**Background**

Builders of 72 V scooter and bicycle packs need a protection board for 20 lithium-ion cells in series. It must guard the cells against overcharge, deep discharge, overload and short circuit, and keep them level. It sits inside the pack's screwed case, where the air hardly moves. Load and charger share one negative connection.

**Goals**

- Carry 30 A continuously at 35 °C ambient and 15 A at 60 °C, losing no more than 3.5 W at 30 A.
- Ride through 50 A for 5 s. Cut 100 A within 1 s, and break a 1 kA short circuit.
- Keep every cell between 2.5 and 4.30 V.
- Take 100 mAh out of a cell that is ahead during 8 h on the charger.
- Cut the current before the power switching parts pass 90 °C. A lost temperature signal must also stop the pack.

**Constraints**

- Full pack voltage is 84 V. The pack carries the fuse.
- Room: 65 x 100 mm, 15 mm high from the foot of the posts, wiring and plugs excluded. Mass up to 60 g with its wiring.
- Mounting: four M2 screws on insulating posts 5 mm high, at 51.5 x 79.8 mm centres.
- Cell taps arrive on one 18-way and one 3-way PH plug, 2.0 mm pitch, at the front.
- The builder solders or crimps 6 mm² power wiring, at least 60 mm behind the board.
- Ambient -20 to 60 °C, with damp and dust but no immersion.
- 50,000 a year. This is a cheap product, and cost weighs heavily.
- The maker is a circuit-board assembler. Tracks and gaps can't go below 0.2 mm, and copper must stay 0.5 mm from cut edges. Hand soldering is limited to six joints a board.

# The design

**What 30 A and 84 V ask for**

The board lies in the pack's negative lead, so one switch must stop current in either direction. Three cases size it: steady heat at 30 A, overload, and a 1 kA short circuit.

Heat comes first. A board of about 57 x 88 mm has 0.01 m² of surface on its two faces. If 2.04 W is lost on it and still air takes away 12 W/m²K, the mean rise is 2.04 / 0.12 = 17 K. Resistance therefore matters more than cooling parts.

**A switch that blocks both ways**

A relay would hold off both directions, but its coil draws on the cells all the time and its contacts would have to break 84 V DC. I use two rows of MOSFETs back to back, one for charge and one for discharge. A row that is off blocks one direction, and its body diodes pass the other.

The rows could join source to source or drain to drain. Drain to drain puts the discharge sources at the cell side, where the protection chip can drive their gates relative to its own ground. It also lets all ten tabs share one copper land, which spreads the heat.

Each row has five 120 V, 3 milliohm MOSFETs in D2PAK. Two rows give 2 x 3 / 5 = 1.2 milliohm, or 1.1 W at 30 A and about 1.4 W warm. Three to a row would lose 1.4 x 5 / 3 = 2.33 W warm and take the board to 3.57 W, just over the limit. Four would pass on loss, but each would carry 250 A of a 1 kA fault instead of 200 A. I keep five.

A 100 V type leaves only 16 V over a full pack. Breaking 65 A is estimated to lift the voltage to 106 V, so I take 120 V.

**Fitting ten MOSFETs into the room**

Upright packages on a heat sink lose on height. Posts and board use 6.6 of the 15 mm, which leaves 8.4 mm, and a standing TO-220 is taller than that. An aluminium plate 50 x 50 x 3 mm over flat packages would add 20 g to a board of about 50 g and break the mass limit. The copper of the board has to be the heat spreader.

At 10.5 mm pitch, ten packages in one line would be 9 x 10.5 + 10 = 104.5 mm long, more than the room. Two rows of five take 52 mm. Their tabs face each other 1 mm apart, and their source legs point outward to the P- side on the left and the shunts and B- on the right.

The rearmost tab land ends 43.5 mm from the board's middle. With 0.5 mm of bare edge, that sets the rear edge at 44 mm.

**Copper and power leads**

The board is 1.6 mm FR4 with 70 µm copper on two faces. Copper of 35 µm would nearly double the estimated 0.3 W lost in it. Four layers would cost more, and the two outer faces are enough. The long P- and B- lands are left free of mask and tinned, which adds section.

Screw terminals would take height and add parts, so P- and B- each get a soldered 6 mm² silicone lead, 100 mm long. It joins at y = 18.8 mm, close to the middle of the MOSFET rows, so the current splits along the land both ways. Fed from one end, the land would still carry 24 A past the first MOSFET.

The stripped core is 3.2 mm across and runs 1.3 mm above the land in a solder mound 9 x 5.2 mm and 5 mm high, which covers it by 0.5 mm at the crown. On the P- side a second, lower mound bridges two parallel lands. The leads curve outward because a straight run would cross the rear screws.

**Measuring the current**

Four 1.5 milliohm shunts in parallel make 0.375 milliohm and lose 0.34 W at 30 A. Two would cost less but lose twice that, which puts 2.4 W on the board. Closely housed copper could then rise by 40 K to 75 °C at 35 °C ambient and stop the pack. A single 0.375 milliohm shunt would lose as little as four, but it would draw all the current to one spot of the lands.

I set the trip level at 25 mV, which corresponds to 25 / 0.375 = 67 A, or an estimated 65 A with the pads included. The chip must be true to 5 mV, as 50 A already gives 50 x 0.375 = 19 mV.

**Watching and levelling 20 cells**

Two protector chips divide the string: 14 cells below (59 V when full) and six above (25 V). The upper chip passes its permission down as a small current. No current means stop, so a broken link is safe.

Each cell has a 100 ohm bleed resistor and a small switch: 4.2 / 100 = 42 mA and 0.18 W. All 20 together would make 3.5 W, so odd and even cells take turns.

Twenty columns at 4.1 mm pitch would need 82 mm of width. Ten columns fit in about 38 mm between centres, with the odd cells on top and the even cells beneath.

**Tap headers at the front edge**

Upright headers would send the plugs and wires up into the 8.4 mm above the board. Side-entry headers are 4.8 mm high and let the harness leave level. Their mouths overhang the front edge by 0.45 mm, so the board doesn't obstruct the plugs.

**Stopping on heat**

A thermistor would need a chip input that can read it, and the cells have first claim on one. A normally closed bimetal switch, opening at 75 °C, needs only a logic level, and a broken wire looks the same as overheating. It is glued beneath the shared drain land, centred across the two rows. At 4 mm deep it leaves 1 mm under the board within the height of the posts.

**Making and assembly**

Bare boards are drilled, plated, etched, masked and routed in panels. MOSFETs, chips, headers and the thermal switch are bought. Small parts and the flat suppressors go beneath, because they must hang on through the second reflow.

1. Reflow the underside, then the top, and inspect.
2. Solder the headers by machine.
3. Sort out thermal switches that open below 70 °C, glue on a good one and hand solder its two wires.
4. Hand solder the two power leads.
5. Test the trip points.
6. Glue over the sensor joints, then spray on acrylic coating with the contacts masked. Coating comes last so that it covers every joint.

**Check against the brief**

- Room: met. Board and headers measure 57 x 88.5 mm, within 65 x 100 mm. The height is 5 + 1.6 + 5.7 = 12.3 mm to the top of a 5.5 mm lead, and 15 mm is allowed.
- Mass: met, about 50 g with both leads against a limit of 60 g.
- Loss at 30 A: met at about 2.6 W (MOSFETs 1.4, shunts 0.34, copper 0.3, leads 0.6), with no cell being bled. Ten cells bled at once would make it 2.6 + 10 x 0.18 = 4.4 W and miss the 3.5 W limit, so the protector chips must hold off bleeding at that current.
- 30 A at 35 °C: to be tested in a closed case with switches that open at 70 °C, the usual 5 K early. Closely housed, the hottest copper should reach about 35 + 40 x 2.04 / 2.4 = 69 °C, which leaves only 1 K. With free air it should stay near 60 °C. This is the weakest point, and the builder must leave air round the board. Whether the case has room for that is still to be asked; if not, the MOSFETs or the copper must be changed to lose less.
- 15 A at 60 °C: to be tested. Loss falls to a quarter, so closely housed copper should reach about 60 + 34 / 4 = 68.5 °C. A thermal switch that opens earlier would trip, which is why they are sorted at 70 °C.
- 50 A for 5 s and 100 A within 1 s: to be tested. The intended trip is 65 A after 0.3 s.
- 1 kA short circuit: to be tested. With 2 µH of wiring, ½ x 2 µH x (1000 A)² = 1 J must go into the suppressors and MOSFETs, plus what the cells deliver while the current falls. Each part's share, and a short-circuit delay far below the 0.3 s for overload, have to be worked out from the parts' ratings before release.
- Cell limits: to be tested. The intended cut-offs are 4.25 and 2.7 V.
- Levelling: to be tested. Half-time bleeding averages 21 mA, so 100 mAh takes 4.8 h while the cell stays above its 4.2 V threshold.
- Heat cut-off at 90 °C and stop on a lost signal: to be tested. A broken wire looks like an open thermal switch, but the chip that must act on it isn't chosen yet.
- Mounting and taps: met, with 2.2 mm holes at the given centres and 18 + 3 contacts at 2.0 mm. The 18-way header must come from a generic supplier, since the original PH range ends at 16.
- Power wiring: met, reaching 71 mm behind the board, where at least 60 mm is asked.
- Damp, dust and cold down to -20 °C: to be tested on coated boards.
- Tracks and gaps of at least 0.2 mm: to be tested once the chips are chosen and the tracks round them are settled.
- Edges and hand work: met. The copper lands keep 0.5 mm from the edges, and there are four hand-soldered joints.
- Cost and 50,000 a year: not costed. Parts, assembly and testing have to be priced at that volume, and the time for hand work planned.

The two protector chips are not yet chosen. Their pin order, thresholds and balancing method are assumptions, and the board can't be released until they are settled. A reversed charger destroys the board, so the pack's socket must be keyed. The thermal switch senses the board, not the cells. Cells charged in frost or run too hot can catch fire, so before release the protector chips must be chosen to read a thermistor on the cells and stop charge and discharge each at the cell maker's own temperature limit. They must also switch the charge row back on whenever the pack discharges, or its body diodes, at about 0.8 V, would lose 30 x 0.8 = 24 W. The thermistor's two wires need two more pads on the board and bring the hand-soldered joints to six, the most allowed. Until then the guard against frost and heat in the cells is missed. The chip's thermistor input, the place of the two pads and their tracks have to be worked out, and the model doesn't have them.

design.py (build123d, millimetres) builds the pieces and their assembly, and ends with product, the parts list, where each made piece names the folder of its shop programs. Its other words: joins: how the copies of a body hold; after: joints that move first; order: each copy with the way it comes from, and how far; stands: false if it is held, hung or bolted down; mounted: what a wall, door or bench holds; along: threaded on before the wire is fixed; part_of: the larger machine; yearly: how many are made in a year; spec: the ratings, loads, sizes and flows of such a product; tools: tool points with their payload; harnesses: wires and cables with their ends, holds and runs, cut to length.

FILE: design.py
"""Common-port protection board for 20 lithium-ion cells in series: 72 V, 30 A."""
from math import cos, radians, sin

from build123d import *


# Board; all places are measured from its middle
WIDTH, LENGTH, CORNER = 57, 88, 0.5
THICK = 1.6
HOLE = 2.2  # M2, ISO 273 fine
HOLE_X, HOLE_REAR, HOLE_FRONT = 25.75, 41.3, -38.5
HOLES = [(x, y) for x in (-HOLE_X, HOLE_X) for y in (HOLE_REAR, HOLE_FRONT)]

# MOSFETs, JEDEC TO-263AB, measured from the end of the tab
FET_WIDE, FET_BODY, FET_LONG = 10, 8.7, 15.2
FET_HIGH, FET_DRAFT, DIMPLE_DEEP = 4.5, 5, 0.15
TAB_OUT, TAB_CLIP = 1.4, 0.7
TAB_LONG, TAB_WIDE, TAB_THICK = 8, 8, 1.3
LEG_SPAN, LEG_WIDE, LEG_FOOT = 5.08, 0.8, 2.2
LEG_THICK, LEG_Z, LEG_BEND = 0.5, 2.6, 0.6
SHOULDER_WIDE, SHOULDER_LONG, STUB_LONG = 1.3, 2.1, 1.5
DIMPLE, DIMPLE_X = 1.4, 3.8
BODY_END = TAB_OUT + FET_BODY
DRAIN_X, TAB_GAP, FET_REAR, FET_PITCH = -3.25, 1, 38.4, 10.5
FET_ROWS = [FET_REAR - k * FET_PITCH for k in range(5)]
FET_SITES = [(side, y) for side in (-1, 1) for y in FET_ROWS]  # -1: charge row, 1: discharge row
GATE_BUS, LEG_PAD = 11.6, 14.6  # to each side of DRAIN_X
LEG_LAND, TAB_LAND = (3.5, 1.1), (8.6, 10.2)
GATE_RESISTOR, REAR_GATE_RESISTOR = 4.6, 0.7  # from the middle of its MOSFET

# Shunts: the board's own parts fill the outer two of four sites, the pieces made here the middle two
SHUNT_X, SHUNT_REAR, SHUNT_PITCH = 18.8, 35.5, 11.9
SHUNT_ROWS = [SHUNT_REAR - k * SHUNT_PITCH for k in range(4)]
SHUNT_PAD, SHUNT_PAD_GAP = (2.8, 3.6), 1.5  # for a 2512 metal strip with terminals 2.1 long
SHUNT_SIZE, SHUNT_END, SHUNT_RISE = (6.4, 3.2, 0.7), 2.1, 0.1

# Tinned lands: x, width, front, rear
LAND_SPANS = [(-6, 13.1), (14.3, 38.3)]  # the mask between them dams the solder of the leads
LOAD_LANDS = [(-21.6, 2.6, -6, 39.3), *[(-25.9, 3.7, *span) for span in LAND_SPANS]]
CELL_LANDS = [(x, wide, *span) for x, wide in ((24.5, 1.8), (26.9, 1.3)) for span in LAND_SPANS]
SOURCE_LAND = (14.2, 1.2, -4.4, 43)
SHUNT_LAND_X, SHUNT_LAND_WIDE, SHUNT_LAND_GAP, FINGER_WIDE = 2.6, 1.5, 2.7, 1.6
POWER_FRONT, VIA_PITCH, VIA_FRONT = -8.8, 1.5, -0.7
UNDER_POWER_FRONT = -5.4
SENSE_PAIR, SENSE_TURN, SENSE_NOTCH = 0.5, -3, 6.3  # the pair runs on past the middle to the rear shunt

# Power leads, 6 mm2: lap soldered, they sweep out past the rear corners
LEAD_PAD, LEAD_CORE, LEAD_X, LEAD_Y = 4.6, 3.2, 25.6, 18.8
LEAD_RADIUS = 28
LEAD_Z, LEAD_SWEEP, LEAD_LONG = 2.9, 55, 100
MOUND_LONG, MOUND_WIDE = 9, 5.2
SPREAD_WIDE, SPREAD_LONG, SPREAD_AT = 7.6, 6, (1.5, -1.6)
MOUND_HIGH, SPREAD_HIGH = 5, 3

# Tap headers to the JST PH side-entry pattern, measured from the pin row toward the mouth.
# Taps rise from right to left, so circuit 1 of each header, at its left, is its highest tap
PIN_PITCH, PIN, PIN_TIP = 2, 0.5, 5.1
PIN_HOLE, PIN_Z, PIN_TAIL, PIN_BEND = 0.9, 3.1, 3.4, 0.5
HEADER_END, HEADER_BACK, HEADER_MOUTH, EAR_LONG, KEY_INSET = 1.95, 0.25, 6.25, 1.6, 0.5
HEADER_HIGH, HEADER_WALL, HEADER_FLOOR, PLUG_STOP = 4.8, 0.5, 0.8, 1.75
ROOF_END, CATCH_WIDE, CATCH_LONG, CATCH_X, CATCH_Y = 2.2, 1, 1.6, 0.8, 3.3
LONG_WAYS, SHORT_WAYS, LONG_X, SHORT_X, HEADER_Y = 18, 3, 3.9, -19.4, -38.2
TAP_X = [x + ((ways - 1) / 2 - k) * PIN_PITCH
         for x, ways in ((LONG_X, LONG_WAYS), (SHORT_X, SHORT_WAYS)) for k in range(ways)]
CELLS = len(TAP_X) - 1

# Balance channels: odd cells on top; even cells beneath them
COLUMN_RIGHT, COLUMN_PITCH, GROUP, GROUP_GAP = 21.5, 4.1, 3, 0.35
COLUMNS = [COLUMN_RIGHT - k * COLUMN_PITCH - k // GROUP * GROUP_GAP for k in range(CELLS // 2)]
BLEED_Y, SWITCH_Y, SENSE_Y, FILTER_Y, CROSSING_Y = -32.5, -27.3, -23.8, -21.5, -20.5
SENSE_OFFSET, BLEED_FRONT = 0.75, -35.5

# Control parts: x, y, angle
CHIP_Y, REAR_ROW, MIDDLE_ROW, FRONT_ROW = -16, -12.2, -15.3, -18.4
GAPS = [(right + left) / 2 for right, left in zip(COLUMNS, COLUMNS[1:])]
FILTERS = [12.9 + 1.8 * k for k in range(4)]
SUPPLY_X, UPPER_SUPPLY_X, FEED_X = -0.4, -18.7, -19.8
TOP_PARTS = {
    "U1": (6.6, CHIP_Y, 90), "U2": (-13.4, CHIP_Y, 90), "D1": (-25.3, -12.9, 90),
    "Q31": (-6.9, -13, 180), "C22": (-3.5, REAR_ROW, 90), "C23": (-2, REAR_ROW, 90),
    "C24": (SUPPLY_X, REAR_ROW, 90), "R89": (SUPPLY_X, MIDDLE_ROW, 270), "C21": (SUPPLY_X, FRONT_ROW, 90),
    "C36": (-7.6, FRONT_ROW, 270), "D2": (-5.8, FRONT_ROW, 270), "R82": (-3.8, FRONT_ROW, 90),
    "C25": (UPPER_SUPPLY_X, -12.7, 180), "D4": (UPPER_SUPPLY_X, -14.7, 180), "Q32": (-18.9, -18.7, 180),
    "D3": (FEED_X, BLEED_Y, 270), "R83": (FEED_X, -28.1, 90),
    "R81": (GAPS[5], SENSE_Y, 90), "R85": (GAPS[8], SENSE_Y, 90),
    "R95": (FILTERS[0], REAR_ROW, 270), "R96": (FILTERS[1], REAR_ROW, 270), "C34": (FILTERS[2], REAR_ROW, 90),
    "C32": (FILTERS[0], MIDDLE_ROW, 90), "R98": (FILTERS[2], MIDDLE_ROW, 270),
    "C31": (FILTERS[1], FRONT_ROW, 270), "C35": (FILTERS[2], FRONT_ROW, 270), "R99": (COLUMN_RIGHT, FRONT_ROW, 0)}
GATE_ROW, CHARGE_ROW, UPPER_ROW, DELAY_ROW, CLAMP_X = -7.6, -9.4, -14, -15, 7.8
UNDER_PARTS = {
    "D11": (CLAMP_X, FET_ROWS[1], 180), "D12": (CLAMP_X, FET_ROWS[2], 180),
    "R97": (-26.2, GATE_ROW, 90), "Q37": (-23.1, GATE_ROW, 90), "R94": (-20.3, GATE_ROW, 90),
    "D8": (-18.4, GATE_ROW, 90), "R100": (-16.4, GATE_ROW, 90), "D10": (-13.2, GATE_ROW, 90),
    "R90": (4.8, GATE_ROW, 90), "D5": (6.8, GATE_ROW, 90), "D6": (9.6, GATE_ROW, 90),
    "R91": (11.4, GATE_ROW, 90), "Q35": (14, GATE_ROW, 90),
    "R93": (-10.4, -7, 0), "D7": (-10, CHARGE_ROW, 180), "Q36": (-6.2, CHARGE_ROW, 0),
    "R92": (-2.7, -8.5, 180), "D9": (-0.2, -10.1, 90), "C33": (1.8, -10.35, 90),
    "R84": (-19.5, -18.6, 90), "C26": (-16.4, UPPER_ROW, 270), "C27": (-14.8, UPPER_ROW, 270), "C28": (-13.2, UPPER_ROW, 270),
    "R88": (-8.2, -12.1, 180), "Q34": (-4.2, -13, 180), "R86": (-10, -14.8, 270), "Q33": (-7, -16.6, 180),
    "R87": (0.5, -13.6, 270), "C29": (5.4, DELAY_ROW, 270), "C30": (7, DELAY_ROW, 270), "R80": (24, SENSE_Y, 90)}

# Bare pads of options that are not fitted; without their tracks
EMPTY_CHIPS = [*[(19.5 + 1.5 * k, -9.5, 90) for k in range(4)], (FILTERS[1], MIDDLE_ROW, 90),
               *[(x, FRONT_ROW, 90) for x in (-2.1, FILTERS[0], FILTERS[3])],
               *[(x, SENSE_Y, 90) for x in (-24.4, GAPS[2])], (-25, SWITCH_Y, 90),
               *[(-22.8, y, 90) for y in (SENSE_Y, SWITCH_Y, -31.5)], *[(26, y, 0) for y in (-26.6, -28.2)]]
EMPTY_AMPLIFIER, EMPTY_SWITCH = (21.2, -15), (-25.7, -18.9)

# Thermal switch under the drain land, and the glue over its two joints
SENSOR_SIZE, SENSOR_AT = (15, 7, 4), (DRAIN_X, FET_ROWS[3])
SENSOR_PADS, GLUE_WIDE, GLUE_LONG = (26.6, -21.2), 3.6, 8
SENSOR_PITCH, GLUE_HIGH = 3.4, 1.8

UNDER = SENSOR_SIZE[2]
TOP = UNDER + THICK
ON_PLANE = (Align.CENTER, Align.CENTER, Align.MIN)
FROM_LEFT, FROM_REAR = (Align.MIN, Align.CENTER), (Align.CENTER, Align.MAX)


def make_board():
    with BuildPart() as board:
        with BuildSketch():
            RectangleRounded(WIDTH, LENGTH, CORNER)
        extrude(amount=THICK)
        with Locations(*HOLES):
            Hole(HOLE / 2)
        with Locations(*[(x, HEADER_Y) for x in TAP_X]):
            Hole(PIN_HOLE / 2)
        with Locations(SENSOR_PADS), GridLocations(0, SENSOR_PITCH, 1, 2):
            Hole(PIN_HOLE / 2)
    return board.part


def bent_strip(plane, points, bend, thick, wide):
    with BuildPart() as strip:
        with BuildLine(plane) as path:
            FilletPolyline(*points, radius=bend)
        with BuildSketch(Plane(path.wire() @ 0, x_dir=plane.z_dir, z_dir=path.wire() % 0)):
            Rectangle(wide, thick)
        sweep()
    return strip.part


def make_mosfet_tab():
    """The drain tab with its cropped middle lead."""
    stub = [(TAB_LONG - 1, TAB_THICK / 2), (TAB_LONG, LEG_Z), (BODY_END + STUB_LONG, LEG_Z)]
    with BuildPart() as tab:
        with BuildSketch() as outline:
            Rectangle(TAB_OUT, FET_WIDE, align=FROM_LEFT)
            chamfer(outline.vertices().group_by(Axis.X)[0], TAB_CLIP)
            Rectangle(TAB_LONG, TAB_WIDE, align=FROM_LEFT)
        extrude(amount=TAB_THICK)
        add(bent_strip(Plane.XZ, stub, LEG_BEND, LEG_THICK, SHOULDER_WIDE))
    return tab.part


def make_mosfet_leg():
    knee, heel = BODY_END + SHOULDER_LONG, FET_LONG - LEG_FOOT
    path = [(BODY_END, LEG_Z), (knee, LEG_Z), (heel, LEG_THICK / 2), (FET_LONG, LEG_THICK / 2)]
    with BuildPart() as leg:
        add(bent_strip(Plane.XZ, path, LEG_BEND, LEG_THICK, SHOULDER_WIDE))
        with BuildSketch():
            Rectangle(knee, FET_WIDE, align=FROM_LEFT)
            Rectangle(FET_LONG, LEG_WIDE, align=FROM_LEFT)
        extrude(amount=FET_HIGH, mode=Mode.INTERSECT)
    return leg.part


def make_mosfet():
    parting = LEG_Z + LEG_THICK / 2
    with BuildPart() as body:
        with BuildSketch(), Locations((TAB_OUT, 0)):
            Rectangle(FET_BODY, FET_WIDE, align=FROM_LEFT)
        extrude(amount=parting)
        extrude(body.faces().sort_by(Axis.Z)[-1], FET_HIGH - parting, taper=FET_DRAFT)
        with Locations((DIMPLE_X, 0, FET_HIGH)):
            Hole(DIMPLE / 2, DIMPLE_DEEP)
        add(make_mosfet_tab(), mode=Mode.SUBTRACT)
    return body.part


def make_shunt():
    """The strip bridges the sense pair between its two terminals."""
    long, wide, high = SHUNT_SIZE
    with BuildPart() as shunt:
        Box(long, wide, high, align=ON_PLANE)
        Box(long - 2 * SHUNT_END, wide, SHUNT_RISE, align=ON_PLANE, mode=Mode.SUBTRACT)
    return shunt.part


def header(ways):
    """The open roof keys the plug, the back wall stops it, two windows catch its bumps."""
    span = (ways - 1) * PIN_PITCH
    wide = span + 2 * HEADER_END
    with BuildPart() as housing:
        with BuildSketch():
            with Locations((0, -HEADER_BACK)):
                Rectangle(wide, HEADER_MOUTH - HEADER_BACK, align=FROM_REAR)
            with Locations((0, EAR_LONG - HEADER_BACK)), GridLocations(wide - HEADER_WALL, 0, 2, 1):
                Rectangle(HEADER_WALL, EAR_LONG, align=FROM_REAR)
        extrude(amount=HEADER_HIGH)
        chamfer(housing.edges().group_by(Axis.Y)[-1].group_by(Axis.Z)[-1], EAR_LONG / 2)
        with BuildSketch(Plane.XY.offset(HEADER_FLOOR)), Locations((0, -PLUG_STOP)):
            Rectangle(wide - 2 * HEADER_WALL, HEADER_MOUTH, align=FROM_REAR)
        extrude(amount=HEADER_HIGH - HEADER_FLOOR - HEADER_WALL, mode=Mode.SUBTRACT)
        with BuildSketch(Plane.XY.offset(HEADER_HIGH)):
            with Locations((0, -ROOF_END)):
                Rectangle(span - 2 * KEY_INSET, HEADER_MOUTH, align=FROM_REAR)
            with Locations((0, -CATCH_Y)), GridLocations(span + 2 * CATCH_X, 0, 2, 1):
                Rectangle(CATCH_WIDE, CATCH_LONG)
        extrude(amount=-HEADER_WALL, mode=Mode.SUBTRACT)
        pin = make_header_pin()
        with GridLocations(PIN_PITCH, 0, ways, 1):
            add(pin, mode=Mode.SUBTRACT)
    return housing.part


def make_long_header():
    return header(LONG_WAYS)


def make_short_header():
    return header(SHORT_WAYS)


def make_header_pin():
    return bent_strip(Plane.YZ, [(0, -PIN_TAIL), (0, PIN_Z), (-PIN_TIP, PIN_Z)], PIN_BEND, PIN, PIN)


def dome(wide, long, high):
    with BuildPart() as drop:
        Sphere(1, arc_size1=0, align=ON_PLANE)
        scale(by=(wide / 2, long / 2, high))
    return drop.part


def make_cell_lead_joint():
    """Solder heaped over the stripped end of the lead."""
    mound = dome(MOUND_WIDE, MOUND_LONG, MOUND_HIGH)
    with BuildPart() as joint:
        add(mound)
        with BuildSketch(Plane.XZ), Locations((0, LEAD_Z)):  # the lead's tinned strands, one piece with the solder
            Circle(LEAD_CORE / 2)
        extrude(amount=-MOUND_LONG / 2)
    return joint.part


def make_load_lead_joint():
    """The solder spreads over both P- lands."""
    spread = dome(SPREAD_WIDE, SPREAD_LONG, SPREAD_HIGH)
    with BuildPart() as joint:
        add(make_cell_lead_joint())
        with Locations(SPREAD_AT):
            add(spread)
    return joint.part


def make_glue_bead():
    return dome(GLUE_WIDE, GLUE_LONG, GLUE_HIGH)


def make_thermal_switch():
    with BuildPart() as case:
        Box(*SENSOR_SIZE, align=ON_PLANE)
        fillet(case.edges().filter_by(Axis.X), CORNER)
    return case.part


if __name__ == "__main__":
    mosfet, tab, leg, pin = make_mosfet(), make_mosfet_tab(), make_mosfet_leg(), make_header_pin()
    shunt = make_shunt()
    seats = [Location((DRAIN_X + side * TAB_GAP / 2, y, TOP), (0, 0, 90 - 90 * side)) for side, y in FET_SITES]
    assembly = Compound(children=[
        Location((0, 0, UNDER)) * make_board(),  # Board-1
        *[seat * mosfet for seat in seats],  # MOSFET
        *[seat * tab for seat in seats],  # MOSFET tab
        *[seat * Location((0, s * LEG_SPAN / 2, 0)) * leg for seat in seats for s in (-1, 1)],  # MOSFET leg
        *[Location((SHUNT_X, y, TOP)) * shunt for y in SHUNT_ROWS[1:3]],  # Shunt
        Location((LONG_X, HEADER_Y, TOP)) * make_long_header(),  # Long header-1
        Location((SHORT_X, HEADER_Y, TOP)) * make_short_header(),  # Short header-1
        *[Location((x, HEADER_Y, TOP)) * pin for x in TAP_X[:LONG_WAYS]],  # Long header pin
        *[Location((x, HEADER_Y, TOP)) * pin for x in TAP_X[LONG_WAYS:]],  # Short header pin
        Location((LEAD_X, LEAD_Y, TOP)) * make_cell_lead_joint(),  # Cell lead joint-1
        Location((-LEAD_X, LEAD_Y, TOP)) * make_load_lead_joint(),  # Load lead joint-1
        Location((*SENSOR_AT, 0)) * make_thermal_switch(),  # Thermal switch-1
        Location((*SENSOR_PADS, TOP)) * make_glue_bead(),  # Glue bead-1
    ])


def copies(name, count):
    return [f"{name}-{k + 1}" for k in range(count)]


def power_lead(name, net, side, colour):
    """From its solder joint on pad J3 or J4; the free end goes on to the cells or the load."""
    x, y, z, sweep = side * LEAD_X, LEAD_Y + MOUND_LONG / 2, TOP + LEAD_Z, radians(LEAD_SWEEP)
    arc = [(side * LEAD_RADIUS * (1 - cos(k * sweep / 4)), LEAD_RADIUS * sin(k * sweep / 4)) for k in range(5)]
    aside, back = (2 * size for size in arc[-1])
    bends = [[x + u, y + v, z] for u, v in arc[1:]] + [[x + aside - u, y + back - v, z] for u, v in arc[-2::-1]]
    end = [x + aside, y + back + LEAD_LONG - 2 * LEAD_RADIUS * sweep, z]
    return {"name": name, "after": f"{name} joint-1",  # the lead lies on its pad before the solder flows
            "ends": {"land": {"on": "Board-1", "drawn": f"{name} joint-1", "by": "solder", "at": [x, y, z], "out": [0, 1, 0]},
                     "pack": {"by": "open", "at": end, "out": [0, -1, 0]}},
            "runs": [{"via": ["land", LEAD_LONG, *bends, "pack"], "dressed": True}],
            "wires": [[net, "land.1", "pack.1", f"6 mm2 {colour} silicone", AMPS]]}


AMPS = 30  # continuous in air up to 35 C; half of it at 60 C
FETS = len(FET_SITES)
FET_METAL = copies("MOSFET tab", FETS) + copies("MOSFET leg", 2 * FETS)
SHUNTS = copies("Shunt", 2)
LONG_PINS, SHORT_PINS = copies("Long header pin", LONG_WAYS), copies("Short header pin", SHORT_WAYS)
FET = "N-channel MOSFET NCEP030N12D 120 V 3 mOhm D2PAK"
# Generic PH2.0 wafers: the JST PH pattern, also sold with more than 16 ways
LONG_HEADER, SHORT_HEADER = (f"PH2.0 wafer PH-{ways}AW, side-entry header {ways}-way 100 V 2 A" for ways in (LONG_WAYS, SHORT_WAYS))
SOLDER = "solder Sn99.3Cu0.7"
FROM_ABOVE = {"from": [0, 0, 1], "travel": 12}

product = {
    "name": "Lithium battery protection board, 20S 72 V 30 A",
    "yearly": 50000,
    "part_of": "lithium-ion battery pack",
    "stands": False,
    "mounted": ["Board-1"],  # by the pack's four M2 screws on insulating posts 5 high
    "spec": {"volts": 72, "amps": AMPS, "hz": 0, "ka": 1, "watts_lost": 2.6, "cooling": "AN", "grams": 50,  # with both leads
             "mates": [["Long header-1", "PH2.0 18-way"], ["Short header-1", "JST PH 3"], ["Board-1", f"holes {2 * HOLE_X}"]],
             "swap": {"pull": [0, 0, 1], "grip": "Board-1", "release": "screws", "live": False, "tools": True}},
    "pieces": {
        "Board": {"folder": "board", "material": "FR4", "finish": "green plastic"},
        "MOSFET": {"bought": FET, "material": "epoxy moulding compound", "finish": "black plastic", "grams": 0.6},  # with its tab and legs, one bought part
        "MOSFET tab": {"bought": FET, "material": "copper", "finish": "tin", "grams": 0.8},
        "MOSFET leg": {"bought": FET, "material": "copper", "finish": "tin", "grams": 0.03},
        "Shunt": {"bought": "current shunt 1.5 mOhm 3 W, 2512 metal strip", "finish": "tin", "grams": 0.1},
        "Long header": {"bought": LONG_HEADER, "material": "PA66 V0", "finish": "white plastic", "grams": 0.5},
        "Long header pin": {"bought": LONG_HEADER, "material": "brass C260", "finish": "tin", "grams": 0.02},
        "Short header": {"bought": SHORT_HEADER, "material": "PA66 V0", "finish": "white plastic", "grams": 0.1},
        "Short header pin": {"bought": SHORT_HEADER, "material": "brass C260", "finish": "tin", "grams": 0.02},
        "Cell lead joint": {"bought": f"{SOLDER}, 0.9 g", "finish": "tin", "grams": 0.9},
        "Load lead joint": {"bought": f"{SOLDER}, 1.1 g", "finish": "tin", "grams": 1.1},
        "Thermal switch": {"bought": "bimetal thermal switch 15 x 7 x 4, 75 C, normally closed, with leads", "finish": "white plastic", "grams": 1.5},
        "Glue bead": {"bought": "amber electronics glue, 0.03 g", "finish": "#c9a070 plastic", "grams": 0.03},
    },
    "joins": [
        *[[copy, "Board-1", "solder"] for copy in FET_METAL + SHUNTS + LONG_PINS + SHORT_PINS],
        ["Cell lead joint-1", "Board-1", "solder"], ["Load lead joint-1", "Board-1", "solder"],
        ["Thermal switch-1", "Board-1", "glue"], ["Glue bead-1", "Board-1", "glue"],
    ],
    "order": [
        {"put": ["Board-1"]},
        {"put": copies("MOSFET", FETS) + FET_METAL + SHUNTS, **FROM_ABOVE},  # reflowed together with the other top parts
        {"put": ["Long header-1", *LONG_PINS], **FROM_ABOVE},
        {"put": ["Short header-1", *SHORT_PINS], **FROM_ABOVE},
        {"put": ["Thermal switch-1"], "from": [0, 0, -1], "travel": 12},
        {"put": ["Cell lead joint-1", "Load lead joint-1"], **FROM_ABOVE},  # melted in place with an iron
        {"put": ["Glue bead-1"], **FROM_ABOVE},  # dispensed wet and cured in place
    ],
    "harnesses": [
        power_lead("Cell lead", "B-", 1, "blue"),
        power_lead("Load lead", "P-", -1, "black"),
        {"name": "Thermal switch leads", "after": "Thermal switch-1",
         "ends": {"switch": {"on": "Thermal switch-1", "by": "lead", "out": [1, 0, 0], "row": [0, 1, 0], "pitch": 2,
                             "at": [SENSOR_AT[0] + SENSOR_SIZE[0] / 2, SENSOR_AT[1], UNDER / 2]},
                  "board": {"board": "Board-1", "ref": "J5", "by": "solder", "out": [-1, 0.6, -0.5]}},
         "holds": {"dab": {"by": "glue", "on": "Board-1", "at": [SHUNT_X, FET_ROWS[-1], UNDER - 1.4], "along": [0.2, -1, 0]}},
         "runs": [["switch", 21, "dab", 20, "board"]],
         "wires": [["THERMAL", "switch.1", "board.1", "AWG26 white silicone", 0.001],
                   ["B-", "switch.2", "board.2", "AWG26 white silicone", 0.001]]},
    ],
}
